**Background**

A firm that rents collaborative robot cells to small factories and packers needs an electric parallel gripper with two fingers. Units go to a new customer every few weeks. They get dropped, splashed with coolant and driven into fixtures. The arms have no air supply.

**Goals**

- Total stroke 52 mm, closing to zero. Each finger moves at 40 mm/s, and the tips keep their height while closing.
- Grip adjustable from 2 to 50 N a finger.
- Lift an oily 1 kg block, counting twice its weight for the arm's motion.
- Hold round necks and pins of 8 to 16 mm, up to 0.1 kg, centred by their top 5 mm.
- Keep the grip when the arm's stop circuit cuts the power. One person must then be able to free the work with hand tools, without damage.
- Run 2 million cycles.
- Customers change fingers themselves. Technicians swap the gripper without opening anything sealed.

**Constraints**

- Arm face ISO 9409-1-50-4-M6: flange 63 mm across and at least 6 mm thick, four M6 threads on a 50 mm circle, 31.5 mm H7 bore, 6 mm pin 25 mm from the axis.
- The arm gives 24 V, 12 W (0.8 A in peaks), RS-485, two inputs and two outputs through one cable. The controller is inside the gripper.
- At most 200 mm from arm face to fingertip, and 750 g.
- It reaches 120 mm deep into bays 65 mm wide, and measures at most 110 mm along the jaws' travel, open or shut.
- Static loads: 200 N on the jaws along the gripper's axis; 55 N sideways at a fingertip (2.5 N m at the jaw face) together with full grip.
- IP54.
- 1,200 a year at a factory cost of 650 euros. The maker is a precision machine shop with a small assembly bench. Tooling for the whole product may cost 10,000 euros.

---

### What the work asks of the jaws

Twice the weight of 1 kg is 20 N. Two rubber faces at 50 N with an oily friction of 0.4 hold 2 × 50 × 0.4 = 40 N, so 50 N a finger is enough.

The hard case is a blocked finger. If one meets a fixture alone while the jaws move, it takes the force meant for both. Guides, pinion and fingers are sized for that: at 140 N the guides keep a safety of 2.8, a pinion tooth bends at 140 / (6 × 0.5 × 0.34) = 137 MPa, and the finger's root at 140 × 34.5 / (13 × 9² / 6) = 28 MPa.

### Moving two fingers inside a 65 mm bay

| Option | At the brief's limits | Result |
|---|---|---|
| Left- and right-hand screw | Two 12 mm nuts, 52 mm of travel and end bearings need about 90 mm of the 110. The motor needs a belt or bevel gears. A self-locking screw can't be levered open. | Rejected |
| Parallel linkage | 40 mm links swing 19 degrees each way for 26 mm, so the tips rise and fall by 40 × (1 − cos 19°) = 2.2 mm. | Rejected |
| One pinion between two racks | Straight travel; the motor stands on the pinion's axis. | Chosen |

The drive could also lie flat, along the jaws' travel. Reducer, motor and brake are 72 mm long and would fit, but would need bevel gears at 0.6 N m. Standing up, the total is 45.5 mm of finger and adapter, 17 of jaw housing, 101 of body and 14 of cap: 177.5 mm. That is inside 200, so the bevel gears buy nothing.

The 28 mm drive stands in a 51 mm waist. The wide control board goes in a 74 mm drum at the top, above the bay's walls.

### Torque from motor to fingertip

The pinion has 24 teeth of module 0.5, so its pitch radius is 6 mm.

- **Need:** 2 × 50 N × 6 mm = 0.6 N m. At 40 mm/s the pinion turns at 64 rpm.
- **Motor and reducer:** three planetary stages of 17 in 46 teeth give 51:1. 18 mN m × 51 × 0.65 = 0.6 N m, at 3,240 rpm. The reducer is rated at 1 N m, and takes 2 N m in short peaks, because levering the jaws open puts 1.6 N m on it. At 2 N m each tooth of the last sun carries 2,000 / 3.7 / 4.25 / 3 = 42 N, which hardened steel 4 mm wide bears easily, at 42 / (4 × 0.5 × 0.3) = 70 MPa of bending. The steel case weighs 76 g.
- **Peak:** the current limit allows 70 N a finger, or 0.84 N m.
- **Bearings:** the two racks' forces cancel. With one finger blocked, 0.84 N m / 6 mm = 140 N, or 149 N along the tooth's normal. A fixture that pushes one finger makes the brake slip only at about 260 N, or 277 N along the normal. Two 13 mm ball bearings 9 mm apart, with the racks 12.2 mm beyond them, would then take 277 × 21.2 / 9 = 652 N in front, of 440 N static. So a needle sleeve carries the hardened shaft 13.7 mm from the racks, and a 17 mm ball bearing stands 7.4 mm behind it: 277 × 21.1 / 7.4 = 790 N of 1,300 N static, and 277 × 13.7 / 7.4 = 513 N of 840 N. With the seal they take up 16.4 mm, of which the reducer has room for 10.4, so the pilot is 6 mm long.

### Holding on after the stop

A worm would hold, but could not be levered open. A spring-applied brake of 0.02 N m on the motor's rear shaft slips at 0.02 × 51 / 0.012 = 85 N a finger, above the 70 N peak. It closes in 8 ms. A 330 µF reservoir gives 55 mJ between 20 and 8 V, which at 3.4 W keeps the motor gripping for 16 ms.

To free the work, a lever goes in from the side between the fingers, above the work. Their faces stand 1 mm farther apart than the pads.

### Carrying a load 45 mm below the housing

Grip at the tip and rack force lie 51.8 mm apart: 50 × 51.8 = 2.6 N m. On a plain slide 37 mm long with a friction of 0.15, 42% of the grip would be lost. Each jaw therefore rides on a bought size 7 ball rail with two carriages 24 mm apart, which take 108 N each, of 1,240 N static.

The side load decides the second carriage. 55 N × 58.8 mm = 3.2 N m of roll, and one carriage is rated at 4.7 N m. It would spend 68% of that before the grip's 2.6 N m of pitch is added. Two carriages with grip and side load together keep a safety of about 2.

### Fingers that change hands

Each finger sits on two dowels and four M2.5 screws, so customers can make their own. A 120 degree V in the last 8 mm centres necks, and a nitrile pad above it holds heavy work. The pads stand in front of the V, so a round wider than the pad gap must not reach above it.

### Keeping coolant out without rubbing

Wipers on the jaws would spoil the 2 N setting. The space is split instead. Drive and electronics sit behind O-rings, sealing screws, sealant under the reducer and a lip seal on its shaft. Racks and rails lie outside that seal. Each jaw passes a 39 mm slot in the cover, and a 68 mm runner on its adapter hides the slot over all 26 mm of travel, 0.2 mm away.

### Bolting on without opening the drum

The arm's M6 screws lie within the drum's width, and key passages through it would pierce the board's room. So a separate flange plate is bolted to the arm first. The sealed gripper is pushed over it and held by four radial M3 screws.

The cable leaves sideways, under a hood that also clocks the plate. Its eight cores are supply, bus, two inputs and two outputs. Motor, brake and encoder leads rise beside the drive through notches in the board. No wire moves with the jaws.

### Shells from bar, not from dies

Dies for five shells would exceed the 10,000 euros, so the shells are machined from 6061. Gear motor, brake and guides are bought.

| Piece | Material | Process and what it asks |
|---|---|---|
| Jaw housing | 6061-T6 | Milled; rail bed and pilot bore in one set-up |
| Jaw cover | 6061-T6 | Milled from 3 mm plate, from one side |
| Body | 6061-T6 | Turned from thick tube, then milled |
| Flange cap | 6061-T6 | Turned, then milled |
| Flange plate | 6061-T6 | Milled; boss and pin hole in one set-up |
| Rack jaw (2) | Stainless 420 | Milled, teeth cut and hardened, carriage seat ground |
| Pinion | 16MnCr5 | Turned, hobbed, case-hardened, bore ground |
| Finger adapter (2) | 7075-T6 | Milled |
| Finger (2) | 6061-T6 | Milled |
| Magnet holder | Brass | Turned in one chucking |
| Grip and thermal pads | NBR, silicone | Cut on steel-rule dies |
| Boards | FR4 | Etched and soldered |

### Build and service

1. Brake, magnet, encoder and pinion go on the gear motor. The 13 mm pinion passes the housing's 15 mm bore.
2. Rails and meshed jaws go in from below.
3. The body is lowered over the drive; then come cover, control board and plugs.
4. The cap closes the drum. Its supply leads have a loop, so it can lie beside the drum while they are plugged in.
5. Adapters, fingers and flange plate come last.
6. Before the first run the customer sets the arm's collision stop to 250 N or less, as the manual must say.

### Verdicts

| Target | Verdict |
|---|---|
| 52 mm stroke, shut to zero, level tips | Met: 2 × 26 mm on straight rails, pad to pad |
| 40 mm/s | To be tested under load |
| 2 to 50 N | 50 N by calculation; 2 N to be tested, since lip seal, carriage seals and gears still rub |
| 1 kg, oily | 40 N against 20 N; friction to be tested |
| Necks 8 to 16 mm | Met: the V centres 5.4 to 18 mm, and 0.1 kg at twice its weight needs a friction of only 0.02 at full grip |
| Grip without power | The brake holds up to 85 N by calculation; handover to be tested |
| Freeing by hand | With gear losses it takes about 130 N a finger, or 2 × 130 N × 6 mm = 1.6 N m, of the 2 N m that the reducer takes in short peaks. Brake torque and gear losses are estimates, so levering is to be tested; the jaws must be homed afterwards |
| 2 million cycles | To be tested |
| Finger and gripper change | Met: four screws each, no seal opened |
| Arm face, cable lines | Met: four M6 on 50 mm, a 31.48 mm boss in the 31.5 mm bore, a 6 mm pin 25 mm from the axis, and eight cores; the plug at the arm's end is still to be chosen |
| 12 W | Shaft 6.1, brake 2.4 and logic 0.3 W leave 3.2 W for motor losses and the two outputs; to be tested. Both outputs at their 0.1 A limit would take 4.8 W, so that limit must come down |
| 200 mm long | Met: 177.5 mm |
| 110 mm along travel | Met: 100 mm with jaws open |
| 65 mm bay, 120 mm deep | Met: 57 mm wide; the drum reaches 65 mm only 140 mm above the tips |
| 750 g | **Missed:** estimated 870 g. Flange plate, seal lands, second carriages and the steel reducer cost the weight; they give the quick swap, the sealing, the side load and the levering open. Question to the buyer: can the arms carry the extra 120 g? |
| 200 N; 55 N with grip | To be tested as a whole. The guides' calculated safety is 1.8 with all 200 N on one finger, and about 2 for the second load |
| IP54 | To be tested; the guides have only gaps of 0.2 and 0.3 mm round the runners |
| Driven into fixtures | To be tested. If the arm pushes one finger along its travel, the brake slips at about 260 N, which puts 790 N on the needle sleeve, of 1,300 N static. With the jaws shut or on work it can't slip at all: the output bearings then bear about 840 × 7.4 / 13.7 = 454 N, set by the ball bearing, and the arm's collision stop is set to 250 N or less. An arm that pushes harder than the bearings bear can still ruin the drive. Across the travel the guides bear less, at most 2 × 4.7 N m / 58.8 mm = 160 N on one fingertip, so a sideways hit can ruin them even below 250 N. This stays open: the guides must be larger, or the collision stop set below what they bear together with the grip |
| Dropped | Not shown: the buyer has to name a drop height, and fingers, guides and rack teeth are then to be drop-tested |
| 10,000 euros of tooling | Not costed; machined shells serve it |
| 650 euros, 1,200 a year | Not costed; bought drive and guides and few set-ups serve it, but the gear motor's output bearings are fitted to order. Machining hours, bought parts and tooling are to be priced at that volume before release |

design.py (build123d, millimetres) builds the pieces and their assembly, and ends with product, the parts list, where each made piece names the folder of its shop programs. Its other words: bodies: what moves as one, the first standing still; joins: how the copies of a body hold; joints: a tree, each at 0 in the pose drawn; after: joints that move first; loose: taken away before the rest moves; stops: copies that meet at the end of a range; couples: gears, screws, belts and cables; cables: drawn only; order: each copy with the way it comes from, and how far; show: about six seconds of the product at work; stands: false if it is held, hung or bolted down; mounted: what a wall, door or bench holds; prop: only held or worked on; part_of: the larger machine; carries: the load of its use; yearly: how many are made in a year; spec: the ratings, loads, sizes and flows of such a product; drives: what moves each axis; tools: tool points with their payload; unit: two parts of one bought reducer or screw. Part 1 of 2:

FILE: design.py
"""Electric parallel gripper for a collaborative arm: 52 mm stroke, 50 N a finger, 24 V, controller built in.

A brushless gear motor stands in the waist. Its pinion drives two rack jaws in opposite directions, each on two ball
carriages. A spring-applied brake keeps the grip without power. The flange plate is bolted to the arm first, and the sealed
gripper goes onto it."""

import math

from build123d import *


UP = (Align.CENTER, Align.CENTER, Align.MIN)
DOWN = (Align.CENTER, Align.CENTER, Align.MAX)

# Standard fasteners, by thread size
PITCH = {2: 0.4, 2.5: 0.45, 3: 0.5, 10: 1}
CLEARANCE = {2: 2.4, 2.5: 2.9, 3: 3.4, 6: 6.6}
CAP_HEAD = {2: 3.8, 2.5: 4.5, 3: 5.5}  # ISO 4762
CAP_KEY = {2: 1.5, 2.5: 2, 3: 2.5}
SUNK_HEAD = {2: 4.48, 3: 6.72}  # ISO 10642
SUNK_KEY = {2: 1.3, 3: 2}
EDGE = 0.3  # seams, dowel holes and handled edges
LEAD = 0.5  # lead-in of spigots and bores
REAM_STOCK, REAMER_ROOM = 0.15, 0.6  # the drill is so much smaller, and goes so much deeper
PRESS, SLIP = -0.02, 0.02  # a dowel hole is reamed so much off the pin's size

# Travel
JAW_TRAVEL = 26
JAW_POSE = 6
JAW_FACE_Z = 141

# Pinion and racks
MODULE, PINION_TEETH, PRESSURE_ANGLE, BACKLASH = 0.5, 24, 20, 0.04
PITCH_R = MODULE * PINION_TEETH / 2
RACK_PITCH = math.pi * MODULE
FACE_WIDTH = 6
PINION_L, PINION_HUB_D, PINION_PLAY, PINION_VENT = 10, 10.6, 0.02, 3  # the play takes retaining compound
SET_SCREW, SET_SCREW_L, SET_SCREW_KEY, SET_SCREW_Z = 2, 2.5, 0.9, 8

# Ball guide, miniature size 7 with two carriages on each rail
RAIL_L, RAIL_W, RAIL_H, RAIL_WAIST, RAIL_Y = 74, 7, 4.8, 5.8, 16.85
RAIL_HOLES, RAIL_HOLE_PITCH, RAIL_COUNTERBORE_D, RAIL_COUNTERBORE = 5, 15, 4.2, 2.3
GUIDE_H, GUIDE_GAP, GUIDE_SCREW, GUIDE_PLAY = 8, 1.5, 2, 0.01
CARRIAGE_L, CARRIAGE_BLOCK_L, CARRIAGE_W, CARRIAGE_PITCH = 22.5, 13.5, 17, 24
CARRIAGE_HOLES_X, CARRIAGE_HOLES_Y, CARRIAGE_THREAD = 8, 12, 2.5

# Rack jaw: x from the gripping face, y from the middle of the tongue, z from the tongue's face
TONGUE_X, TONGUE_Y = -JAW_TRAVEL / 2, 12.5  # midway between the carriages
TONGUE_L, TONGUE_W, TONGUE_H, TONGUE_CORNER = 11, 7, 3.3, 2.2
RACK_GAPS = range(-20, 4)  # tooth gaps, in pitches from the gripping face
RACK_LINE = TONGUE_Y - PITCH_R
RACK_SEAT = 8.3  # the carriages lie here, against a lip
RACK_H = TONGUE_H + FACE_WIDTH
CARRIAGE_Y = TONGUE_Y - RAIL_Y
RACK_LIP_Y = CARRIAGE_Y + CARRIAGE_W / 2
WING_T, WING_L, WING_FILLET, ROOT_FILLET = 3, 37, 2.2, 0.5
ADAPTER_SCREW, ADAPTER_SCREW_PITCH, ADAPTER_THREAD = 3, 6, 5.5

# Jaw housing: z from the jaw face
JAW_R, JAW_HALF, JAW_CORNER, JAW_H = 49.5, 28.5, 2, 17
SPIGOT_L, SPIGOT_W, SPIGOT_CORNER, DECK_Z, SPIGOT_PLAY = 79, 50.4, 5, 20, 0.06
POCKET_L, POCKET_W, POCKET_CORNER = 76, 52, 3.2  # walled all round; its ends are the jaws' stops
RACK_TAIL, RACK_HEAD = LEAD - POCKET_L / 2, POCKET_L / 2 - JAW_TRAVEL
RAIL_Z = RACK_SEAT + GUIDE_H
POCKET_Z = RAIL_Z - 1  # leaves a shoulder for each rail
BED_W, LAND_L, LAND_CORNER = 45, 62, 2
MOUTH_X, MOUTH_Z = 40, 9.8  # two blind mouths in each end hold the heads of the body screws
DECK_POCKET_X, DECK_POCKET_L, DECK_POCKET_W, DECK_POCKET_Z = 25.5, 21, 25, 17.6  # saves weight
BODY_SCREW, BODY_SCREW_L, BODY_SCREW_X = 3, 14, 44.5

# Jaw cover. Each tongue passes a closed slot in the floor of a groove; a runner in the groove covers the slot over the whole travel
COVER_T, COVER_HALF, COVER_PLAY = 3, 27, 0.1
SLOT_L, SLOT_W = TONGUE_L + JAW_TRAVEL + 2, 7.8
RUNNER_W, RUNNER_T, RUNNER_CORNER, RUNNER_LAP, RUNNER_PLAY, RUNNER_GAP = 11, 2, 3, 1.5, 0.3, 0.2
RUNNER_L = SLOT_L + JAW_TRAVEL + 2 * RUNNER_LAP
CHANNEL_W, CHANNEL_Z = RUNNER_W + 2 * RUNNER_PLAY, 1.7
COVER_SCREW, COVER_SCREW_L, COVER_SCREW_X, COVER_CORNER_X, COVER_CORNER_Y = 2, 8, 44, 41, 21.5

# Body: z from its joint with the jaw housing, where metal lies on metal
BODY_Z = JAW_H
BODY_H, SKIRT_H, SHOULDER_Z, SHOULDER_FILLET = 101, 9, 21, 14
WAIST_R, FLARE_Z, FLARE_FILLET = 25.5, 62, 30
DRUM_R, DRUM_Z, DRUM_CHAMFER = 37, 85, 2
MARK_D, MARK_DEPTH, MARK_PITCH, MARK_Z = 2, 1.2, 20, 11.5  # two small blind holes in each flat
BORE_R, THROAT_R, THROAT_Z, LEDGE_Z, NECK_R = 23.8, 25, 65, 87, 34.5
NECK_LEAD, NECK_LEAD_ANGLE = 1, 20  # for the O-ring
SEAM_RING_BORE, SEAM_GROOVE_W, SEAM_LAND = 82, 1.5, 0.8  # an O-ring runs round the spigot, inside the body screws
ROOM_CORNER, SPIGOT_ROOM = 4.5, 9.3
ROOMS = [(39, 12.3), (36, 13.8), (32.5, 15.6), (29, 18)]  # radius and depth of the steps under the shoulders
STANDOFF_SCREW, STANDOFF_H, STANDOFF_STUD, STANDOFF_AF, STANDOFF_THREAD = 2, 5, 3, 4, 3.5
STANDOFF_R, STANDOFF_ANGLES = 28.5, (90, 230, 300)
PAD_L, PAD_W, PAD_CORNER, PAD_Y, PAD_T, PAD_SQUEEZED, PAD_SINK = 10, 4, 1.6, -29.3, 1.5, 1.2, 0.4
BOARD_Z = LEDGE_Z - PAD_SINK + PAD_SQUEEZED
SHELF_Z = BOARD_Z - STANDOFF_H
SCALLOP_W = 10
SCALLOPS = [(27.8, -66, 312, SHELF_Z), *[(25.2, first, 24, 76) for first in (-12, 48, 108, 168)]]  # radius, first angle, arc and floor; they leave the pad's seat and the bosses

# Flange cap, the sealed lid of the drum: z from the seam round the drum
CAP_Z = BODY_Z + BODY_H
CAP_H, RECESS_DEPTH = 18, 4
RECESS_D = 63.4  # takes the flange plate, and over it the 63 mm flange of ISO 9409-1-50-4-M6
PLATE_T, ROOF_T = 7, 2
BOLT_FACE_Z = CAP_H - RECESS_DEPTH
PLATE_Z = BOLT_FACE_Z - PLATE_T
CAP_ROOF_Z = PLATE_Z - ROOF_T
NECK_L, CAP_ROOM_R, LUG_R, LUG_D, LUG_Z = 7, 32.5, 29.5, 11, 2
ORING_BORE, ORING_CORD, GROOVE_W, GROOVE_DEPTH, GROOVE_Z = 66, 1, 1.4, 0.75, -1.9
CAP_SCREW, CAP_SCREW_L, CAP_SCREW_R, CAP_SCREW_ANGLES, CAP_SCREW_SINK = 3, 30, 27.5, (30, 150, 210, 330), 0.2  # upright, under the plate; they draw the seam shut
SEAL_R, SEAL_CORD, SEAL_SQUEEZE = 2.2, 0.7, 0.14  # a ring under the head of each cap screw
KEY_D, KEY_L, KEY_Z, KEY_SLOT_W = 2, 4, -5, 2.1  # a pin, pressed flush with the drum, clocks the cap
GLAND, GLAND_Z, GLAND_SEAT_Y, GLAND_SEAT_D, GLAND_STUD = 10, 8, 36.2, 15, 4.5  # M10 x 1: the lead's plugs pass its 9 mm core one after the other
HOOD_W, HOOD_Y, HOOD_CORNER, HOOD_WALL, HOOD_SINK, HOOD_PLAY = 17, 21, 3.2, 2, 0.1, 0.1  # a hood over the cores clocks the plate

# Flange plate: z from its underside
BOSS_D, BOSS_H, BOSS_PLAY = 31.5, 2, 0.02  # centres in the arm's 31.5 H7 bore
BOLT_CIRCLE, BOLT, FLANGE_PIN_D, FLANGE_PIN_L, FLANGE_PIN_DEPTH, SPARE_PIN_DEPTH = 50, 6, 6, 8, 4, 3  # ISO 9409-1-50-4-M6
BOLT_HEAD_D, BOLT_HEAD_H = 10.5, 4.2  # counterbores for DIN 7984 M6
PLATE_HOLLOWS = [(17.5, 5.3), (13.5, 7.3)]  # radius and depth; they save weight
PLATE_SCREW, PLATE_SCREW_L, PLATE_SCREW_ANGLES = 3, 12, (25, 155, 205, 335)  # through the cap's rim

# Cable and strain relief
CABLE_D, CABLE_END_Y = 5, 69
RELIEF_L, RELIEF_ROOT_D, RELIEF_TIP_D, RELIEF_COLLAR_D, RELIEF_COLLAR_H, RELIEF_AF = 21.5, 8, 7, 14.6, 3, 13
RELIEF_RIBS, RELIEF_RIB_Z, RELIEF_RIB_PITCH, RELIEF_RIB_GAP, RELIEF_CORE_D = 4, 9.5, 3, 1, 6.2
RELIEF_GROOVE_D = 12.6  # for an O-ring under the collar

# Finger adapter and finger: x from the gripping face
ADAPTER_T, ADAPTER_PLAY, ADAPTER_LIP, ADAPTER_CORNER = 5, 0.04, 2, 1.5
ADAPTER_FROM, ADAPTER_TAPER_X = 1.5, 8
FINGER_L, FINGER_T, FINGER_W = 40, 9, 13
FINGER_BACK_CORNER, FINGER_FRONT_CORNER, FINGER_TIP = 3, 1.6, 1.5
NOTCH_W, NOTCH_ANGLE, NOTCH_L, NOTCH_ROOT = 9, 120, 8, 1.6  # a bare V in the tip centres necks and pins
NOTCH_DEPTH = NOTCH_W / 2 / math.tan(math.radians(NOTCH_ANGLE / 2))
GRIP_L, GRIP_W, GRIP_T, GRIP_CORNER, GRIP_PROUD = 22, 9, 1.5, 2.2, 0.5  # above it, a rubber pad holds heavy work
GRIP_Z = NOTCH_L + GRIP_T + GRIP_L / 2 - FINGER_L
FOOT_L, FOOT_T = 24, 5.5
FINGER_SCREW, FINGER_PIN_X, FINGER_HOLES_X, FINGER_HOLES_Y, PIN_D, PIN_L = 2.5, 16.5, 8, 7.6, 2.5, 6
RUNNER_Z = CHANNEL_Z - RUNNER_GAP  # the tongue stands this deep in the runner's back
ADAPTER_Z = RUNNER_Z - RUNNER_T - ADAPTER_T

# Gear motor: z from the reducer's face; three stages of 17 in 46 teeth
DRIVE_D, REDUCER_L, MOTOR_L = 28, 32, 27
PILOT_D, PILOT_H, PILOT_PLAY = 15, 6, 0.02  # the long pilot holds the shaft seal, and brings the front bearing near the racks
REDUCER_SCREW, REDUCER_CIRCLE, REDUCER_THREAD = 3, 23, 5
SHAFT_D, SHAFT_L, SHAFT_FLAT, SHAFT_FLAT_L = 6, 15, 0.5, 8  # the flat ends inside the pinion, clear of the seal's lip
PINION_SHOULDER = DECK_Z - SHAFT_L - TONGUE_H  # the shaft's end stops on it
SHAFT_SEAL_D, SHAFT_SEAL_W, SHAFT_SEAL_WALL, SHAFT_SEAL_TIGHT = 13, 2, 0.7, 0.2  # a lip without a spring
SUN_TEETH, RING_TEETH, STAGES = 17, 46, 3
STAGE_RATIO = 1 + RING_TEETH / SUN_TEETH
SUN_D, RING_D, MESH_GAP = MODULE * SUN_TEETH, MODULE * RING_TEETH, 0.05
GEAR_ROOM_Z, GEAR_W, CARRIER_D, CARRIER_T, STAGE_GAP, REDUCER_LID = 10.4, 4, 21, 2.5, 0.3, 1
STAGE_H = GEAR_W + CARRIER_T + STAGE_GAP
OUTPUT_BEARING_D, OUTPUT_BEARING_W, MOTOR_BEARING_D, MOTOR_BEARING_W = 17, 6, 9, 4  # 606 and 684
NEEDLE_SLEEVE_D, NEEDLE_SLEEVE_L = 10, 8  # HK0608, carries the output shaft in front
MOTOR_SHAFT_D, ROTOR_D, AIR_GAP, END_BELL, CAN_T = 4, 12, 0.3, 5, 1

# Brake: z from the motor's back
BRAKE_Z = DECK_Z + REDUCER_L + MOTOR_L
BRAKE_L, BRAKE_PLATE, BRAKE_DISC_T, BRAKE_DISC_D, BRAKE_BORE = 13, 1.5, 1.5, 17, 9
BRAKE_HUB_D, BRAKE_HUB_L, BRAKE_CIRCLE, BRAKE_SLEEVE_D, BRAKE_SCREW, BRAKE_THREAD = 8, 5, 23, 4.6, 2, 4
BRAKE_AIR_GAP = 0.2
LEAD_EXIT_X = 14.5  # the leads leave motor and brake this far from the axis

# Encoder
MAGNET_D, MAGNET_T, GLUE_GAP = 6, 2.5, 0.05
HOLDER_D, HOLDER_L, HOLDER_BORE = 8, 7, 3
ENCODER_R, ENCODER_T, ENCODER_CHIP_H, ENCODER_GAP = 15, 1.6, 1.1, 1
ENCODER_Z = BRAKE_Z + BRAKE_L + STANDOFF_H
HOLDER_Z = ENCODER_Z - ENCODER_CHIP_H - ENCODER_GAP - HOLDER_L

# Control board and its plugs (PicoBlade, 1.25 mm)
BOARD_R, BOARD_T, BOARD_HOLE, BOARD_CORNER, BOARD_PASSAGE = 31.5, 1.6, 2.2, 1, 4.3
NOTCH_X, NOTCH_RIGHT_W, NOTCH_LEFT_W = 19.5, 17, 10  # the leads come up here
WAY, SOCKET_ENDS, SOCKET_W, SOCKET_H, SOCKET_WALL, SOCKET_FLOOR = 1.25, 3, 3.7, 4.7, 0.6, 1.2
PLUG_PROUD, PLUG_TIGHT = 1, 0.06
SOCKETS = {"Supply": (5, 6.6, 13.5, 0), "Signal": (4, -6.2, 13.5, 0), "Motor": (3, 13.5, -5.5, 90), "Brake": (2, 13.5, 5.5, 90), "Encoder": (6, -13.5, 0, -90)}  # ways, x, y, angle
SENSOR_SOCKET_X = -8.3  # the back of the socket that lies under the encoder board
WIRE_D, WIRE_BEND, LOOP_BEND = 0.9, 4, 3
SERVICE_LOOP_Y = -10  # the supply cores turn back here

# Bottle
BOTTLE_D, BOTTLE_H, BOTTLE_SHOULDER_Z, BOTTLE_NECK_Z, BOTTLE_WALL = 31, 101, 70, 90, 0.6
BOTTLE_NECK_D = 2 * (JAW_POSE + GRIP_PROUD + NOTCH_DEPTH) * math.sin(math.radians(NOTCH_ANGLE / 2))


def polar(radius, angle):
    return radius * math.cos(math.radians(angle)), radius * math.sin(math.radians(angle))


def grid(dx, dy, x=0, y=0):
    """The four corners of a hole pattern."""
    return [(x + i * dx / 2, y + j * dy / 2) for i, j in ((1, 1), (-1, 1), (-1, -1), (1, -1))]


BODY_SCREWS = grid(2 * BODY_SCREW_X, 2 * TONGUE_Y)
COVER_SCREWS = [(COVER_SCREW_X, 0), (-COVER_SCREW_X, 0), *grid(2 * COVER_CORNER_X, 2 * COVER_CORNER_Y)]
RAIL_SCREWS = [((k - (RAIL_HOLES - 1) / 2) * RAIL_HOLE_PITCH, y) for y in (-RAIL_Y, RAIL_Y) for k in range(RAIL_HOLES)]
REDUCER_SCREWS = [polar(REDUCER_CIRCLE / 2, 45 + 90 * k) for k in range(4)]
CARRIAGES_X = [TONGUE_X - CARRIAGE_PITCH / 2, TONGUE_X + CARRIAGE_PITCH / 2]
CARRIAGE_SCREWS = [place for x in CARRIAGES_X for place in grid(CARRIAGE_HOLES_X, CARRIAGE_HOLES_Y, x, CARRIAGE_Y)]
ADAPTER_SCREWS_X = [TONGUE_X - ADAPTER_SCREW_PITCH / 2, TONGUE_X + ADAPTER_SCREW_PITCH / 2]
FINGER_SCREWS = grid(FINGER_HOLES_X, FINGER_HOLES_Y, FINGER_PIN_X)
FINGER_PINS = [(FINGER_PIN_X, FINGER_HOLES_Y / 2), (FINGER_PIN_X, -FINGER_HOLES_Y / 2)]
STANDOFFS = [polar(STANDOFF_R, angle) for angle in STANDOFF_ANGLES]
CAP_SCREWS = [polar(CAP_SCREW_R, angle) for angle in CAP_SCREW_ANGLES]
BOLTS = [polar(BOLT_CIRCLE / 2, 45 + 90 * k) for k in range(4)]
BRAKE_SCREWS = [polar(BRAKE_CIRCLE / 2, 120 * k) for k in range(3)]
ENCODER_SCREWS = [(0, BRAKE_CIRCLE / 2), (0, -BRAKE_CIRCLE / 2)]
BODY_THREAD = MOUTH_Z + BODY_SCREW_L - BODY_Z + 2 * PITCH[BODY_SCREW]
COVER_THREAD = COVER_SCREW_L - COVER_T + 2 * PITCH[COVER_SCREW]
SHELF_THREAD = STANDOFF_STUD + 1
CAP_THREAD = CAP_SCREW_L + CAP_SCREW_SINK - PLATE_Z - BODY_H + SHELF_Z + 2 * PITCH[CAP_SCREW]
PLATE_R = (RECESS_D - SPIGOT_PLAY) / 2
PLATE_THREAD = PLATE_SCREW_L + CAP_SCREW_SINK - DRUM_R + PLATE_R + 2 * PITCH[PLATE_SCREW]


# Outlines and cutters that several pieces share

def slab(radius, half, corner):
    """A disc with two flats and rounded corners."""
    with BuildSketch() as outline:
        Circle(radius)
        Rectangle(3 * radius, 2 * half, mode=Mode.INTERSECT)
        fillet([v for v in outline.vertices() if abs(v.Y) > half / 2], corner)
    return outline.sketch


def arc_slot(radius, first, arc, width):
    """What a cutter of that width sweeps along an arc about the axis."""
    with BuildSketch() as outline:
        for k in (0, 1):
            SlotArc(CenterArc((0, 0), radius, first + k * arc / 2, arc / 2, mode=Mode.PRIVATE), width)
    return outline.sketch


def tapped_hole(size, depth):
    """A blind thread from z = 0 down, with the tap drill two pitches deeper."""
    with BuildPart() as hole:
        Cylinder(size / 2, depth, align=DOWN)
        Cylinder((size - PITCH[size]) / 2, depth + 2 * PITCH[size], align=DOWN)
    return hole.part


def dowel_hole(diameter, fit, depth):
    """A reamed blind hole from z = 0 down, with a lead-in."""
    with BuildPart() as hole:
        add(blind_bore(diameter + fit, depth, EDGE))
        Cylinder((diameter - REAM_STOCK) / 2, depth + REAMER_ROOM, align=DOWN)
    return hole.part


def blind_bore(diameter, depth, lead):
    """A flat-bottomed hole from z = 0 down, with a lead-in."""
    with BuildPart() as hole:
        Cylinder(diameter / 2, depth, align=DOWN)
        Cone(diameter / 2, diameter / 2 + lead, lead, align=DOWN)
    return hole.part


def underside(z):
    """A plane at that height that looks down, for holes that are drilled from below."""
    return Plane((0, 0, z), x_dir=(1, 0, 0), z_dir=(0, 0, -1))


def radial(radius, angle, z):
    """A plane that looks away from the axis."""
    return Plane((*polar(radius, angle), z), x_dir=(0, 0, 1), z_dir=(*polar(1, angle), 0))


def mouth_outline(y):
    """A blind mouth in the +x end of the jaw housing, in line with a runner's groove."""
    with BuildSketch() as outline:
        with Locations((MOUTH_X, y)):
            RectangleRounded(JAW_R - MOUTH_X + POCKET_CORNER, CHANNEL_W, POCKET_CORNER, align=(Align.MIN, Align.CENTER))
    return outline.sketch


def round_spigot(offset):
    """The seat of the jaw housing's spigot, or a line that runs so far outside it."""
    with BuildSketch() as outline:
        RectangleRounded(SPIGOT_L + 2 * offset, SPIGOT_W + 2 * offset, SPIGOT_CORNER + offset)
    return outline.sketch


def cap_room_outline():
    """The room in the cap, with a lug behind each screw."""
    with BuildSketch() as outline:
        Circle(CAP_ROOM_R)
        with Locations([polar(LUG_R, angle) for angle in CAP_SCREW_ANGLES]):
            Circle(LUG_D / 2, mode=Mode.SUBTRACT)
        lugs = outline.edges().filter_by(GeomType.CIRCLE).filter_by(lambda e: e.radius < LUG_D)
        fillet([v for v in outline.vertices() if min(e.distance_to(v) for e in lugs) < 0.01], ROOM_CORNER)
    return outline.sketch


def hood_outline(offset):
    """The hood over the cores, or a line that runs so far outside it."""
    with BuildSketch() as outline:
        with Locations((0, HOOD_Y - offset)):
            RectangleRounded(HOOD_W + 2 * offset, DRUM_R - HOOD_Y + offset, HOOD_CORNER + offset, align=(Align.CENTER, Align.MIN))
    return outline.sketch


def plate_outline(radius, play):
    """The flange plate, or its seat, with the notch round the hood."""
    with BuildSketch() as outline:
        Circle(radius)
        add(hood_outline(play), mode=Mode.SUBTRACT)
        fillet(outline.vertices().group_by(Axis.Y)[-1], HOOD_CORNER + play)
    return outline.sketch


def gland_pocket():
    with BuildSketch() as outline:
        with Locations((0, HOOD_Y + HOOD_WALL)):
            RectangleRounded(HOOD_W - 2 * HOOD_WALL, GLAND_SEAT_Y - GLAND_STUD - HOOD_Y - HOOD_WALL, HOOD_CORNER, align=(Align.CENTER, Align.MIN))
    return outline.sketch


def pad_seat():
    with BuildSketch() as outline:
        with Locations((0, PAD_Y)):
            RectangleRounded(PAD_L + 2 * COVER_PLAY, PAD_W + 2 * COVER_PLAY, PAD_CORNER)
    return outline.sketch


def body_profile():
    """Half the turned section of the body: x is the radius, y the height."""
    lead = NECK_LEAD * math.tan(math.radians(NECK_LEAD_ANGLE))
    with BuildSketch() as profile:
        Polygon((BORE_R, 0), (JAW_R, 0), (JAW_R, SKIRT_H), (WAIST_R, SHOULDER_Z), (WAIST_R, FLARE_Z),
                (DRUM_R - DRUM_CHAMFER, DRUM_Z - DRUM_CHAMFER), (DRUM_R, DRUM_Z), (DRUM_R, BODY_H - EDGE), (DRUM_R - EDGE, BODY_H),
                (NECK_R + lead, BODY_H), (NECK_R, BODY_H - NECK_LEAD), (NECK_R, LEDGE_Z), (THROAT_R, LEDGE_Z), (THROAT_R, THROAT_Z),
                (BORE_R, FLARE_Z), align=None)
        for height, radius in ((SHOULDER_Z, SHOULDER_FILLET), (FLARE_Z, FLARE_FILLET)):
            fillet(profile.vertices().sort_by_distance((WAIST_R, height, 0))[0], radius)
    return profile.sketch


def rack_outline():
    """A rack jaw from above, before its teeth are cut. The wing lies on the carriages, and the bar's head meets the pocket's wall when the jaw is fully open."""
    tail, head = TONGUE_X - WING_L / 2, TONGUE_X + WING_L / 2
    back, front, tip = -TONGUE_W / 2, RACK_LINE + MODULE, RACK_LIP_Y - CARRIAGE_W
    with BuildSketch() as outline:
        Polygon((RACK_TAIL, front), (RACK_TAIL, back), (tail, back), (tail, tip), (head, tip), (head, back), (RACK_HEAD, back), (RACK_HEAD, front), align=None)
        fillet([outline.vertices().sort_by_distance((x, y, 0))[0] for x in (tail, head) for y in (back, tip)], WING_FILLET)
    return outline.sketch


def bar_outline():
    """The part of a rack jaw that carries the teeth."""
    with BuildSketch() as outline:
        with Locations((RACK_TAIL, -TONGUE_W / 2)):
            Rectangle(RACK_HEAD - RACK_TAIL, TONGUE_W / 2 + RACK_LINE + MODULE, align=Align.MIN)
    return outline.sketch


def step_round(island, height):
    """All that lies round an outline from z = 0 up to a step, with a fillet at the step's root."""
    with BuildPart() as step:
        Box(2 * POCKET_L, POCKET_W, height, align=UP)
        extrude(island, height, dir=(0, 0, 1), mode=Mode.SUBTRACT)
        fillet(step.faces().sort_by(Axis.Z)[-1].inner_wires()[0].edges(), ROOT_FILLET)
    return step.part


def tongue_outline(play=0):
    with BuildSketch() as outline:
        with Locations((TONGUE_X, 0)):
            RectangleRounded(TONGUE_L + play, TONGUE_W + play, TONGUE_CORNER + play / 2)
    return outline.sketch


def adapter_outline():
    """The finger's seat, and the arm that reaches back to the tongue."""
    tail, inner, outer = TONGUE_X - TONGUE_L / 2 - ADAPTER_LIP, RUNNER_W / 2 - TONGUE_Y, -RUNNER_W / 2 - TONGUE_Y
    with BuildSketch() as outline:
        Polygon((ADAPTER_FROM, FINGER_W / 2), (ADAPTER_FROM, inner), (tail, inner), (tail, outer), (ADAPTER_TAPER_X, outer),
                (FOOT_L, -FINGER_W / 2), (FOOT_L, FINGER_W / 2), align=None)
        root = outline.vertices().sort_by_distance((ADAPTER_FROM, inner, 0))
        fillet(root[1:], ADAPTER_CORNER)
        fillet(outline.vertices().sort_by_distance((ADAPTER_FROM, inner, 0))[0], POCKET_CORNER)
    return outline.sketch


def runner_outline():
    with BuildSketch() as outline:
        with Locations((TONGUE_X, -TONGUE_Y)):
            RectangleRounded(RUNNER_L, RUNNER_W, RUNNER_CORNER)
    return outline.sketch


def finger_outline(back):
    """A section of the finger, whose face lies behind its pad."""
    with BuildSketch() as outline:
        with Locations((GRIP_PROUD, 0)):
            Rectangle(back - GRIP_PROUD, FINGER_W, align=(Align.MIN, Align.CENTER))
        fillet(outline.vertices().group_by(Axis.X)[-1], FINGER_BACK_CORNER)
        fillet(outline.vertices().group_by(Axis.X)[0], FINGER_FRONT_CORNER)
    return outline.sketch


def notch_outline():
    """The V, with its flanks drawn on past the finger's face."""
    root = GRIP_PROUD + NOTCH_DEPTH
    with BuildSketch() as outline:
        Polygon((root, 0), (root - 2 * NOTCH_DEPTH, NOTCH_W), (-NOTCH_W / 2, 0), (root - 2 * NOTCH_DEPTH, -NOTCH_W), align=None)
        fillet(outline.vertices(), NOTCH_ROOT)
    return outline.sketch


def grip_seat():
    """On the floor of the pad's pocket."""
    with BuildSketch(Plane.YZ.offset(GRIP_T)) as outline:
        with Locations((0, GRIP_Z)):
            RectangleRounded(GRIP_W + 2 * COVER_PLAY, GRIP_L + 2 * COVER_PLAY, GRIP_CORNER)
    return outline.sketch


def cover_outline():
    with BuildSketch() as outline:
        Circle(JAW_R)
        Rectangle(3 * JAW_R, 2 * (COVER_HALF - COVER_PLAY), mode=Mode.INTERSECT)
    return outline.sketch


def cover_slot():
    with BuildSketch() as outline:
        with Locations((0, -TONGUE_Y)):
            RectangleRounded(SLOT_L, SLOT_W, TONGUE_CORNER)
    return outline.sketch


# Made pieces

def make_flange_cap():
    neck = NECK_R - SPIGOT_PLAY / 2
    with BuildPart() as cap:
        Cylinder(DRUM_R, CAP_H, align=UP)
        chamfer(cap.edges().group_by(Axis.Z)[-1], LEAD)
        chamfer(cap.edges().group_by(Axis.Z)[0], EDGE)
        Cylinder(neck, NECK_L, align=DOWN)
        chamfer(cap.edges().group_by(Axis.Z)[0], LEAD)
        with BuildSketch(Plane.XY.offset(GROOVE_Z)):  # O-ring groove
            Circle(DRUM_R)
            Circle(NECK_R - GROOVE_DEPTH, mode=Mode.SUBTRACT)
        extrude(amount=GROOVE_W / 2, both=True, mode=Mode.SUBTRACT)
        with Locations((0, 0, CAP_H)):  # the recess, and the seat of the flange plate under it
            add(blind_bore(RECESS_D, RECESS_DEPTH + HOOD_SINK, LEAD), mode=Mode.SUBTRACT)
        extrude(Plane.XY.offset(PLATE_Z) * plate_outline(RECESS_D / 2, 0), PLATE_T, dir=(0, 0, 1), mode=Mode.SUBTRACT)
        with Locations((0, 0, LUG_Z)):
            Cylinder(CAP_ROOM_R, LUG_Z + NECK_L, align=DOWN, mode=Mode.SUBTRACT)
        extrude(cap_room_outline(), CAP_ROOF_Z, dir=(0, 0, 1), mode=Mode.SUBTRACT)
        extrude(gland_pocket(), GLAND_Z + GLAND / 2, dir=(0, 0, 1), mode=Mode.SUBTRACT)
        with Locations((0, 0, PLATE_Z)), Locations(CAP_SCREWS):
            CounterSinkHole(CLEARANCE[CAP_SCREW] / 2, SUNK_HEAD[CAP_SCREW] / 2 + CAP_SCREW_SINK, PLATE_Z, 90)
        with Locations(radial(GLAND_SEAT_Y, 90, GLAND_Z)):
            Cylinder(GLAND_SEAT_D / 2, DRUM_R - GLAND_SEAT_Y, align=UP, mode=Mode.SUBTRACT)
            Cylinder(GLAND / 2, GLAND_STUD + PITCH[GLAND], align=DOWN, mode=Mode.SUBTRACT)
        with Locations([radial(DRUM_R + LEAD, angle, PLATE_Z + PLATE_T / 2) for angle in PLATE_SCREW_ANGLES]):
            CounterSinkHole(CLEARANCE[PLATE_SCREW] / 2, SUNK_HEAD[PLATE_SCREW] / 2 + CAP_SCREW_SINK + LEAD, PLATE_T + LEAD, 90)
        with BuildSketch(radial(NECK_R, 90, -NECK_L)):  # slot for the clocking pin
            SlotCenterToCenter(2 * (NECK_L + KEY_Z), KEY_SLOT_W)
        extrude(amount=CAP_ROOM_R - NECK_R - LEAD, mode=Mode.SUBTRACT)
    return cap.part


def make_flange_plate():
    with BuildPart() as plate:
        extrude(plate_outline(PLATE_R, HOOD_PLAY), PLATE_T, dir=(0, 0, 1))
        chamfer(plate.edges().group_by(Axis.Z)[0], LEAD)
        with Locations((0, 0, PLATE_T)):
            Cylinder((BOSS_D - BOSS_PLAY) / 2, BOSS_H, align=UP)
        chamfer(plate.edges().group_by(Axis.Z)[-1], LEAD)
        for radius, depth in PLATE_HOLLOWS:
            Cylinder(radius, depth, align=UP, mode=Mode.SUBTRACT)
        with Locations(underside(0)), Locations(BOLTS):
            CounterBoreHole(CLEARANCE[BOLT] / 2, BOLT_HEAD_D / 2, BOLT_HEAD_H, PLATE_T)
        with Locations((0, 0, PLATE_T)):
            with Locations(BOLTS):
                CounterSinkHole(CLEARANCE[BOLT] / 2, CLEARANCE[BOLT] / 2 + EDGE, PLATE_T, 90)
            with Locations((-BOLT_CIRCLE / 2, 0)):
                add(dowel_hole(FLANGE_PIN_D, PRESS, FLANGE_PIN_DEPTH), mode=Mode.SUBTRACT)
            with Locations((BOLT_CIRCLE / 2, 0)):  # for an arm that brings its own pin
                add(blind_bore(FLANGE_PIN_D, SPARE_PIN_DEPTH, EDGE), mode=Mode.SUBTRACT)
        with Locations([radial(PLATE_R, angle, PLATE_T / 2) for angle in PLATE_SCREW_ANGLES]):
            add(tapped_hole(PLATE_SCREW, PLATE_THREAD), mode=Mode.SUBTRACT)
    return plate.part


def make_body():
    with BuildPart() as body:
        revolve(Plane.XZ * body_profile(), Axis.Z)
        with Locations((0, JAW_HALF + JAW_R / 2, 0), (0, -JAW_HALF - JAW_R / 2, 0)):  # the two flats
            Box(2 * JAW_R, JAW_R, FLARE_Z, align=UP, mode=Mode.SUBTRACT)
        fillet(body.faces().filter_by(Plane.XZ).edges().filter_by(lambda e: e.center().Z > SKIRT_H / 4), JAW_CORNER)
        chamfer(body.faces().sort_by(Axis.Z)[0].outer_wire().edges(), EDGE)
        extrude(round_spigot(0), SPIGOT_ROOM, dir=(0, 0, 1), mode=Mode.SUBTRACT)
        with BuildSketch():  # O-ring groove
            add(round_spigot(SEAM_LAND + SEAM_GROOVE_W))
            add(round_spigot(SEAM_LAND), mode=Mode.SUBTRACT)
        extrude(amount=GROOVE_DEPTH, mode=Mode.SUBTRACT)
        for radius, depth in ROOMS:
            extrude(slab(radius, SPIGOT_W / 2, ROOM_CORNER), depth, dir=(0, 0, 1), mode=Mode.SUBTRACT)
        for radius, first, arc, floor in SCALLOPS:
            extrude(Plane.XY.offset(floor) * arc_slot(radius, first, arc, SCALLOP_W), LEDGE_Z - floor, dir=(0, 0, 1), mode=Mode.SUBTRACT)
        extrude(Plane.XY.offset(LEDGE_Z) * pad_seat(), PAD_SINK, dir=(0, 0, -1), mode=Mode.SUBTRACT)
        with Locations(underside(0)), Locations(BODY_SCREWS):
            add(tapped_hole(BODY_SCREW, BODY_THREAD), mode=Mode.SUBTRACT)
        with Locations((0, 0, SHELF_Z)), Locations(STANDOFFS):
            add(tapped_hole(STANDOFF_SCREW, SHELF_THREAD), mode=Mode.SUBTRACT)
            CounterSinkHole(STANDOFF_SCREW / 2, (STANDOFF_SCREW + LEAD) / 2, LEAD, 90)  # clears the stud's run-out
        with Locations((0, 0, SHELF_Z)), Locations(CAP_SCREWS):
            add(tapped_hole(CAP_SCREW, CAP_THREAD), mode=Mode.SUBTRACT)
        with Locations(radial(DRUM_R, 90, BODY_H + KEY_Z)):
            CounterSinkHole((KEY_D + PRESS) / 2, KEY_D / 2 + EDGE, KEY_L, 90)
        with Locations([radial(JAW_HALF, angle, MARK_Z) for angle in (90, 270)]), Locations((0, MARK_PITCH / 2), (0, -MARK_PITCH / 2)):
            Cylinder(MARK_D / 2, MARK_DEPTH, align=DOWN, mode=Mode.SUBTRACT)
    return body.part


def make_jaw_housing():
    with BuildPart() as housing:
        extrude(slab(JAW_R, JAW_HALF, JAW_CORNER), JAW_H, dir=(0, 0, 1))
        chamfer(housing.edges().group_by(Axis.Z)[-1] + housing.edges().group_by(Axis.Z)[0], EDGE)
        with BuildSketch(Plane.XY.offset(JAW_H)):
            RectangleRounded(SPIGOT_L - SPIGOT_PLAY, SPIGOT_W - SPIGOT_PLAY, SPIGOT_CORNER)
        extrude(amount=DECK_Z - JAW_H)
        chamfer(housing.edges().group_by(Axis.Z)[-1], LEAD)
        Box(3 * JAW_R, 2 * COVER_HALF, COVER_T, align=UP, mode=Mode.SUBTRACT)  # the cover lies flush
        with BuildSketch():
            RectangleRounded(POCKET_L, POCKET_W, POCKET_CORNER)
        extrude(amount=POCKET_Z, mode=Mode.SUBTRACT)
        with BuildSketch(Plane.XY.offset(POCKET_Z)):  # both rails lie in one bed, against the land between them
            RectangleRounded(POCKET_L, BED_W, POCKET_CORNER)
            RectangleRounded(LAND_L, 2 * RAIL_Y - RAIL_W, LAND_CORNER, mode=Mode.SUBTRACT)
        extrude(amount=RAIL_Z - POCKET_Z, mode=Mode.SUBTRACT)
        for turn in (0, 180):
            for y in (-TONGUE_Y, TONGUE_Y):
                extrude(Rot(Z=turn) * mouth_outline(y), MOUTH_Z, dir=(0, 0, 1), mode=Mode.SUBTRACT)
        with BuildSketch(Plane.XY.offset(DECK_POCKET_Z)):
            with GridLocations(2 * DECK_POCKET_X, 0, 2, 1):
                RectangleRounded(DECK_POCKET_L, DECK_POCKET_W, POCKET_CORNER)
        extrude(amount=DECK_Z - DECK_POCKET_Z, mode=Mode.SUBTRACT)
        with Locations((0, 0, DECK_Z)):  # centres the reducer, and lets its pinion through
            CounterSinkHole(PILOT_D / 2, PILOT_D / 2 + LEAD, DECK_Z, 90)
        with Locations(underside(POCKET_Z)), Locations(REDUCER_SCREWS):
            CounterSinkHole(CLEARANCE[REDUCER_SCREW] / 2, SUNK_HEAD[REDUCER_SCREW] / 2, DECK_Z - POCKET_Z, 90)
        with Locations(underside(RAIL_Z)), Locations(RAIL_SCREWS):
            Cylinder(GUIDE_SCREW / 2, DECK_Z - RAIL_Z, align=DOWN, mode=Mode.SUBTRACT)
        with Locations(BODY_SCREWS):
            Hole(CLEARANCE[BODY_SCREW] / 2)
        with Locations(underside(COVER_T)), Locations(COVER_SCREWS):
            add(tapped_hole(COVER_SCREW, COVER_THREAD), mode=Mode.SUBTRACT)
    return housing.part


def make_jaw_cover():
    with BuildPart() as cover:
        extrude(cover_outline(), COVER_T, dir=(0, 0, 1))
        chamfer(cover.edges().group_by(Axis.Z)[0], EDGE)
        with GridLocations(0, 2 * TONGUE_Y, 1, 2):  # grooves for the runners; both ends are open, so dirt is pushed out
            Box(3 * JAW_R, CHANNEL_W, CHANNEL_Z, align=UP, mode=Mode.SUBTRACT)
        for turn in (0, 180):
            for outline in (cover_slot(), mouth_outline(-TONGUE_Y)):
                extrude(Rot(Z=turn) * outline, COVER_T, dir=(0, 0, 1), mode=Mode.SUBTRACT)
        with Locations(underside(0)), Locations(COVER_SCREWS):
            CounterSinkHole(CLEARANCE[COVER_SCREW] / 2, SUNK_HEAD[COVER_SCREW] / 2, COVER_T, 90)
    return cover.part


def make_rack_jaw():
    flank = math.tan(math.radians(PRESSURE_ANGLE))
    half_gap, tip, root = (RACK_PITCH / 2 + BACKLASH) / 2, MODULE, -1.25 * MODULE
    with BuildPart() as jaw:
        extrude(rack_outline(), RACK_H, dir=(0, 0, 1))
        add(step_round(bar_outline(), RACK_SEAT - WING_T), mode=Mode.SUBTRACT)
        add(step_round(tongue_outline(), TONGUE_H), mode=Mode.SUBTRACT)
        with Locations((0, RACK_LIP_Y, RACK_SEAT)):  # seat for the carriages
            Box(2 * POCKET_L, 2 * CARRIAGE_W, FACE_WIDTH, align=(Align.CENTER, Align.MAX, Align.MIN), mode=Mode.SUBTRACT)
        with BuildSketch(Plane.XY.offset(TONGUE_H)):
            with Locations([(k * RACK_PITCH, RACK_LINE) for k in RACK_GAPS]):
                Polygon(*[(side * (half_gap + y * flank), y) for side, y in ((1, root), (1, tip), (-1, tip), (-1, root))], align=None)
        extrude(amount=FACE_WIDTH, mode=Mode.SUBTRACT)
        with Locations(CARRIAGE_SCREWS):
            Cylinder(CLEARANCE[GUIDE_SCREW] / 2, RACK_SEAT, align=UP, mode=Mode.SUBTRACT)
            Cylinder(RAIL_COUNTERBORE_D / 2, RACK_SEAT - WING_T, align=UP, mode=Mode.SUBTRACT)
        with Locations(underside(0)), Locations([(x, 0) for x in ADAPTER_SCREWS_X]):
            add(tapped_hole(ADAPTER_SCREW, ADAPTER_THREAD), mode=Mode.SUBTRACT)
    return jaw.part


def tooth_flank():
    """Points of one involute flank of the tooth on +x, from the root to the tip."""
    alpha = math.radians(PRESSURE_ANGLE)
    base, root, tip = PITCH_R * math.cos(alpha), PITCH_R - 1.25 * MODULE, PITCH_R + MODULE
    involute = lambda angle: math.tan(angle) - angle
    half = lambda r: (RACK_PITCH / 2 - BACKLASH) / (2 * PITCH_R) + involute(alpha) - involute(math.acos(min(base / r, 1)))
    return [polar(r, -math.degrees(half(r))) for r in (root, *(base + (tip - base) * k / 4 for k in range(5)))]


def make_pinion():
    flank = tooth_flank()
    other = [(x, -y) for x, y in flank]
    with BuildPart() as pinion:
        with BuildSketch():
            Circle(PITCH_R - 1.25 * MODULE)
            with BuildSketch(mode=Mode.PRIVATE) as tooth:
                with BuildLine():
                    Polyline(flank[1], flank[0], (0, 0), other[0], other[1])
                    Spline(flank[1:])
                    ThreePointArc(flank[-1], (PITCH_R + MODULE, 0), other[-1])
                    Spline(other[1:])
                make_face()
            with PolarLocations(0, PINION_TEETH):
                add(tooth.sketch)
        extrude(amount=FACE_WIDTH)
        Cylinder(PINION_HUB_D / 2, PINION_L, align=UP)
        chamfer(pinion.edges().group_by(Axis.Z)[-1], EDGE)
        with Locations((0, 0, PINION_L)):
            CounterSinkHole((SHAFT_D + PINION_PLAY) / 2, SHAFT_D / 2 + EDGE, PINION_L - PINION_SHOULDER, 90)
            Hole(PINION_VENT / 2)
        with Locations(radial(PINION_HUB_D / 2, 0, SET_SCREW_Z)):
            Cylinder(SET_SCREW / 2, PINION_HUB_D / 2, align=DOWN, mode=Mode.SUBTRACT)
    return pinion.part


def make_finger_adapter():
    with BuildPart() as adapter:
        extrude(adapter_outline(), ADAPTER_T, dir=(0, 0, 1))
        extrude(Plane.XY.offset(ADAPTER_T) * runner_outline(), RUNNER_T, dir=(0, 0, 1))
        extrude(Pos(0, -TONGUE_Y, ADAPTER_T + RUNNER_T) * tongue_outline(ADAPTER_PLAY), RUNNER_Z, dir=(0, 0, -1), mode=Mode.SUBTRACT)  # keys it to the tongue
        chamfer(adapter.faces().sort_by(Axis.Z)[-1].inner_wires()[0].edges(), EDGE)
        with Locations([(x, -TONGUE_Y) for x in ADAPTER_SCREWS_X]):
            Hole(CLEARANCE[ADAPTER_SCREW] / 2)
        with Locations(FINGER_SCREWS):
            Cylinder(FINGER_SCREW / 2, ADAPTER_T, align=UP, mode=Mode.SUBTRACT)
        with Locations(underside(0)), Locations(FINGER_PINS):
            add(dowel_hole(PIN_D, PRESS, PIN_L / 2), mode=Mode.SUBTRACT)
    return adapter.part


def make_finger():
    with BuildPart() as finger:
        extrude(finger_outline(GRIP_PROUD + FINGER_T), FINGER_L, dir=(0, 0, -1))
        fillet(finger.edges().group_by(Axis.Z)[0], FINGER_TIP)
        extrude(finger_outline(FOOT_L), FOOT_T, dir=(0, 0, -1))
        extrude(Plane.XY.offset(-FINGER_L) * notch_outline(), NOTCH_L, dir=(0, 0, 1), mode=Mode.SUBTRACT)
        extrude(grip_seat(), GRIP_T, dir=(-1, 0, 0), mode=Mode.SUBTRACT)
        with Locations(FINGER_SCREWS):
            Cylinder(CLEARANCE[FINGER_SCREW] / 2, FOOT_T, align=DOWN, mode=Mode.SUBTRACT)
        with Locations(FINGER_PINS):
            CounterSinkHole((PIN_D + SLIP) / 2, PIN_D / 2 + EDGE, FOOT_T, 90)
    return finger.part


def make_magnet_holder():
    with BuildPart() as holder:
        Cylinder(HOLDER_D / 2, HOLDER_L, align=UP)
        with Locations((0, 0, HOLDER_L)):
            CounterSinkHole((MAGNET_D + 2 * GLUE_GAP) / 2, MAGNET_D / 2 + EDGE, MAGNET_T, 90)
        with Locations(underside(0)):
            CounterSinkHole(HOLDER_BORE / 2, HOLDER_BORE / 2 + EDGE, HOLDER_L, 90)
    return holder.part


def make_grip_pad():
    with BuildPart() as pad:
        with BuildSketch():
            RectangleRounded(GRIP_L, GRIP_W, GRIP_CORNER)
        extrude(amount=GRIP_T)
    return pad.part


def make_thermal_pad():
    with BuildPart() as pad:
        with BuildSketch():
            RectangleRounded(PAD_L, PAD_W, PAD_CORNER)
        extrude(amount=PAD_T)
    return pad.part


def make_control_board():
    with BuildPart() as board:
        with BuildSketch() as outline:
            Circle(BOARD_R)
            for turn, width in ((0, NOTCH_RIGHT_W), (180, NOTCH_LEFT_W)):
                with Locations(Location(polar(NOTCH_X, turn), turn)):
                    Rectangle(BOARD_R, width, align=(Align.MIN, Align.CENTER), mode=Mode.SUBTRACT)
            fillet(outline.vertices(), BOARD_CORNER)
            with Locations(STANDOFFS):
                Circle(BOARD_HOLE / 2, mode=Mode.SUBTRACT)
            with Locations(CAP_SCREWS):
                Circle(BOARD_PASSAGE / 2, mode=Mode.SUBTRACT)
        extrude(amount=BOARD_T)
    return board.part


def make_encoder_board():
    with BuildPart() as board:
        with BuildSketch():
            Circle(ENCODER_R)
            with Locations(ENCODER_SCREWS):
                Circle(BOARD_HOLE / 2, mode=Mode.SUBTRACT)
        extrude(amount=ENCODER_T)
    return board.part


# Bought units

def rail_section(play):
    w, waist = RAIL_W / 2 + play, RAIL_WAIST / 2 + play
    with BuildSketch(Plane.YZ) as section:
        Polygon((0, 0), (w, 0), (w, 0.45 * RAIL_H), (waist, 0.58 * RAIL_H), (waist, 0.68 * RAIL_H), (w, 0.8 * RAIL_H), (w, RAIL_H + play), (0, RAIL_H + play), align=None)
        mirror(about=Plane.YZ)
    return section.sketch


def make_guide_rail():
    with BuildPart() as rail:
        extrude(rail_section(0), RAIL_L / 2, both=True)
        with Locations((0, 0, RAIL_H)), GridLocations(RAIL_HOLE_PITCH, 0, RAIL_HOLES, 1):
            CounterBoreHole(CLEARANCE[GUIDE_SCREW] / 2, RAIL_COUNTERBORE_D / 2, RAIL_COUNTERBORE)
    return rail.part


def make_guide_carriage():
    with BuildPart() as carriage:
        with Locations((0, 0, GUIDE_GAP)):
            Box(CARRIAGE_BLOCK_L, CARRIAGE_W, GUIDE_H - GUIDE_GAP, align=UP)
            Box(CARRIAGE_L, CARRIAGE_W - LEAD, GUIDE_H - GUIDE_GAP - EDGE, align=UP)  # end caps with their seals
        extrude(rail_section(GUIDE_PLAY), CARRIAGE_L / 2, both=True, mode=Mode.SUBTRACT)
        with Locations((0, 0, GUIDE_H)), GridLocations(CARRIAGE_HOLES_X, CARRIAGE_HOLES_Y, 2, 2):
            Cylinder(GUIDE_SCREW / 2, CARRIAGE_THREAD, align=DOWN, mode=Mode.SUBTRACT)
    return carriage.part


def make_reducer_case():
    with BuildPart() as case:
        Cylinder(DRIVE_D / 2, REDUCER_L, align=UP)
        Cylinder((PILOT_D - PILOT_PLAY) / 2, PILOT_H, align=DOWN)
        chamfer(case.edges().group_by(Axis.Z)[0], EDGE)
        with Locations((0, 0, -PILOT_H)):
            Cylinder(NEEDLE_SLEEVE_D / 2, REDUCER_L + PILOT_H, align=UP, mode=Mode.SUBTRACT)
            Cylinder(SHAFT_SEAL_D / 2, SHAFT_SEAL_W, align=UP, mode=Mode.SUBTRACT)
        with Locations((0, 0, GEAR_ROOM_Z)):  # seat of the ball bearing
            Cylinder(OUTPUT_BEARING_D / 2, OUTPUT_BEARING_W, align=DOWN, mode=Mode.SUBTRACT)
        with Locations((0, 0, GEAR_ROOM_Z)):  # the ring gear, drawn at its pitch circle
            Cylinder(RING_D / 2, REDUCER_L - GEAR_ROOM_Z - REDUCER_LID, align=UP, mode=Mode.SUBTRACT)
        with Locations(REDUCER_SCREWS):
            Cylinder(REDUCER_SCREW / 2, REDUCER_THREAD, align=UP, mode=Mode.SUBTRACT)
    return case.part


def planet_carrier():
    """A carrier plate on z = 0 with its three planets."""
    with BuildPart() as carrier:
        Cylinder(CARRIER_D / 2, CARRIER_T, align=UP)
        with Locations((0, 0, CARRIER_T)), PolarLocations((SUN_D + RING_D) / 4, 3):  # they turn on pins, and are drawn at their pitch circles
            Cylinder((RING_D - SUN_D) / 4 - MESH_GAP, GEAR_W, align=UP)
    return carrier.part


def make_reducer_output():
    with BuildPart() as output:
        with Locations((0, 0, GEAR_ROOM_Z + STAGE_GAP)):
            add(planet_carrier())
            Cylinder(SHAFT_D / 2, GEAR_ROOM_Z + STAGE_GAP + SHAFT_L, align=DOWN)
        chamfer(output.edges().group_by(Axis.Z)[0], EDGE)
        with Locations((SHAFT_D / 2 - SHAFT_FLAT, 0, -SHAFT_L)):
            Box(SHAFT_D, SHAFT_D, SHAFT_FLAT_L, align=(Align.MIN, Align.CENTER, Align.MIN), mode=Mode.SUBTRACT)
    return output.part


def make_reducer_stage():
    with BuildPart() as stage:
        add(planet_carrier())
        Cylinder(SUN_D / 2, GEAR_W + STAGE_GAP - MESH_GAP, align=DOWN)
    return stage.part


def make_shaft_seal():
    """A U of rubber on a steel ring, with its lip on the output shaft."""
    lip, outside = (SHAFT_D - SHAFT_SEAL_TIGHT) / 2, SHAFT_SEAL_D / 2
    with BuildPart() as seal:
        with BuildSketch(Plane.XZ):
            Polygon((lip, 0), (lip + SHAFT_SEAL_WALL, 0), (lip + 2 * SHAFT_SEAL_WALL, SHAFT_SEAL_W - SHAFT_SEAL_WALL), (outside - SHAFT_SEAL_WALL, SHAFT_SEAL_W - SHAFT_SEAL_WALL),
                    (outside - SHAFT_SEAL_WALL, 0), (outside, 0), (outside, SHAFT_SEAL_W), (lip + SHAFT_SEAL_WALL, SHAFT_SEAL_W), align=None)
        revolve(axis=Axis.Z)
    return seal.part


def make_ring(bore, outside, width):
    """A ball bearing, or a needle sleeve."""
    with BuildPart() as ring:  # without balls, needles and cage
        Cylinder(outside / 2, width, align=UP)
        Hole(bore / 2)
        chamfer(ring.edges().filter_by(GeomType.CIRCLE), EDGE / 3)
    return ring.part


def lead_outlet(ways):
    with BuildPart() as outlet:
        Box(LEAD_EXIT_X - DRIVE_D / 2 + END_BELL / 2, WAY * ways + CAN_T, 2 * WAY, align=(Align.MAX, Align.CENTER, Align.CENTER))
    return outlet.part


def make_motor_case():
    with BuildPart() as case:
        Cylinder(DRIVE_D / 2, MOTOR_L, align=UP)
        chamfer(case.edges().filter_by(GeomType.CIRCLE), EDGE)
        with Locations((LEAD_EXIT_X, SOCKETS["Motor"][2], MOTOR_L - END_BELL / 2)):
            add(lead_outlet(SOCKETS["Motor"][0]))
        Hole(MOTOR_BEARING_D / 2)
        with Locations((0, 0, END_BELL)):
            Cylinder(DRIVE_D / 2 - CAN_T, MOTOR_L - 2 * END_BELL, align=UP, mode=Mode.SUBTRACT)
        with Locations((0, 0, MOTOR_L)), Locations(BRAKE_SCREWS):
            Cylinder(BRAKE_SCREW / 2, BRAKE_THREAD, align=DOWN, mode=Mode.SUBTRACT)
    return case.part


def make_motor_stator():
    """Six wound poles in a laminated ring."""
    with BuildPart() as stator:
        with BuildSketch():
            Circle(DRIVE_D / 2 - CAN_T)
            Circle(ROTOR_D / 2 + AIR_GAP, mode=Mode.SUBTRACT)
            with PolarLocations(ROTOR_D / 2, 6):
                Rectangle(ROTOR_D - 2 * CAN_T, CAN_T, mode=Mode.SUBTRACT)
        extrude(amount=MOTOR_L - 2 * END_BELL)
    return stator.part

def make_motor_rotor():
    sun_face = GEAR_ROOM_Z + STAGES * STAGE_H - GEAR_W + MESH_GAP - REDUCER_L
    shoulder = HOLDER_Z - DECK_Z - REDUCER_L
    with BuildPart() as rotor:
        with Locations((0, 0, sun_face)):
            Cylinder(SUN_D / 2, GEAR_W, align=UP)
            Cylinder(MOTOR_SHAFT_D / 2, shoulder - sun_face, align=UP)
        with Locations((0, 0, MOTOR_L / 2)):  # magnets
            Cylinder(ROTOR_D / 2, MOTOR_L - 2 * (END_BELL + CAN_T))
        with Locations((MOTOR_SHAFT_D / 2 - SHAFT_FLAT, 0, MOTOR_L + BRAKE_PLATE)):  # flat for the brake's hub
            Box(MOTOR_SHAFT_D, MOTOR_SHAFT_D, BRAKE_L, align=(Align.MIN, Align.CENTER, Align.MIN), mode=Mode.SUBTRACT)
        with Locations((0, 0, shoulder)):
            Cylinder((HOLDER_BORE - GLUE_GAP) / 2, HOLDER_L - MAGNET_T - LEAD, align=UP)
        chamfer(rotor.edges().group_by(Axis.Z)[-1], EDGE)
    return rotor.part


def make_brake_body():
    """Friction plate, three sleeves, and the coil with its spring-loaded armature, drawn released."""
    with BuildPart() as brake:
        Cylinder(DRIVE_D / 2, BRAKE_L, align=UP)
        with Locations((0, 0, BRAKE_PLATE + BRAKE_DISC_T / 2)):
            Cylinder(DRIVE_D / 2, BRAKE_DISC_T + BRAKE_AIR_GAP, mode=Mode.SUBTRACT)
        with Locations(BRAKE_SCREWS):
            Cylinder(BRAKE_SLEEVE_D / 2, BRAKE_L, align=UP)
            Hole(CLEARANCE[BRAKE_SCREW] / 2)
        Hole(BRAKE_BORE / 2)
        with Locations((LEAD_EXIT_X, SOCKETS["Brake"][2], BRAKE_L - END_BELL / 2)):
            add(lead_outlet(SOCKETS["Brake"][0]))
        with Locations((0, 0, BRAKE_L)), Locations(ENCODER_SCREWS):
            Cylinder(STANDOFF_SCREW / 2, BRAKE_THREAD, align=DOWN, mode=Mode.SUBTRACT)
    return brake.part


def make_brake_disc():
    with BuildPart() as disc:
        Cylinder(BRAKE_DISC_D / 2, BRAKE_DISC_T, align=UP)
        Cylinder(BRAKE_HUB_D / 2, BRAKE_HUB_L, align=UP)
        with BuildSketch():
            Circle(MOTOR_SHAFT_D / 2)
            with Locations((MOTOR_SHAFT_D / 2 - SHAFT_FLAT, 0)):
                Rectangle(MOTOR_SHAFT_D, MOTOR_SHAFT_D, align=(Align.MIN, Align.CENTER), mode=Mode.SUBTRACT)
        extrude(amount=BRAKE_HUB_L, mode=Mode.SUBTRACT)
    return disc.part


def make_plug(ways, tight=PLUG_TIGHT):
    """Its key lies toward -y."""
    with BuildPart() as plug:
        Box((ways - 1) * WAY + SOCKET_ENDS - 2 * SOCKET_WALL + tight, SOCKET_W - 2 * SOCKET_WALL + tight, SOCKET_H - SOCKET_FLOOR, align=UP)
        with Locations((0, SOCKET_WALL - SOCKET_W / 2, 0)):
            Box(WAY, SOCKET_WALL, SOCKET_H - SOCKET_FLOOR, align=UP)
        with Locations((0, 0, SOCKET_H - SOCKET_FLOOR)):
            Box((ways - 1) * WAY + SOCKET_ENDS, SOCKET_W - SOCKET_WALL, PLUG_PROUD, align=UP)
    return plug.part


def make_socket(ways):
    with BuildPart() as socket:
        Box((ways - 1) * WAY + SOCKET_ENDS, SOCKET_W, SOCKET_H, align=UP)
        with Locations((0, 0, SOCKET_FLOOR)):
            add(make_plug(ways, 0), mode=Mode.SUBTRACT)
    return socket.part


def make_strain_relief():
    """Moulded onto the cable, round a brass stud."""
    with BuildPart() as relief:
        Cylinder(RELIEF_COLLAR_D / 2, RELIEF_COLLAR_H, align=UP)
        Box(RELIEF_COLLAR_D, RELIEF_AF, RELIEF_COLLAR_H, align=UP, mode=Mode.INTERSECT)
        Cylinder(RELIEF_COLLAR_D / 2, ORING_CORD, align=UP)
        Cone(RELIEF_ROOT_D / 2, RELIEF_TIP_D / 2, RELIEF_L, align=UP)
        fillet(relief.edges().group_by(Axis.Z)[-1], LEAD)
        with Locations([(0, 0, RELIEF_RIB_Z + k * RELIEF_RIB_PITCH) for k in range(RELIEF_RIBS)]):  # grooves between the ribs let it bend
            Cylinder(RELIEF_ROOT_D / 2, RELIEF_RIB_GAP, mode=Mode.SUBTRACT)
            Cylinder(RELIEF_CORE_D / 2, RELIEF_RIB_GAP)
        Cylinder(RELIEF_GROOVE_D / 2, GROOVE_DEPTH, align=UP, mode=Mode.SUBTRACT)
        with Locations((0, 0, GROOVE_DEPTH)):
            Cylinder(GLAND / 2, GLAND_STUD + GROOVE_DEPTH, align=DOWN)
        chamfer(relief.edges().group_by(Axis.Z)[0], LEAD)
        Hole(CABLE_D / 2)
    return relief.part


def make_seam_ring():
    """An O-ring as it lies in the groove round the spigot."""
    path = round_spigot(SEAM_LAND + SEAM_GROOVE_W / 2).wire()
    with BuildPart() as ring:
        with BuildSketch(Plane(path @ 0, z_dir=path % 0)):
            Circle(ORING_CORD / 2)
        sweep(path=path)
    return ring.part


def make_o_ring(radius):
    with BuildPart() as ring:
        Torus(radius, ORING_CORD / 2)
    return ring.part


def make_pin(diameter, length):
    """ISO 2338 dowel pin, or a disc magnet."""
    with BuildPart() as pin:
        Cylinder(diameter / 2, length, align=UP)
        chamfer(pin.edges().filter_by(GeomType.CIRCLE), min(diameter, length) / 10)
    return pin.part


def hex_socket(key):
    with BuildPart() as socket:
        with BuildSketch():
            RegularPolygon(key / 2, 6, major_radius=False)
        extrude(amount=-0.7 * key)
    return socket.part
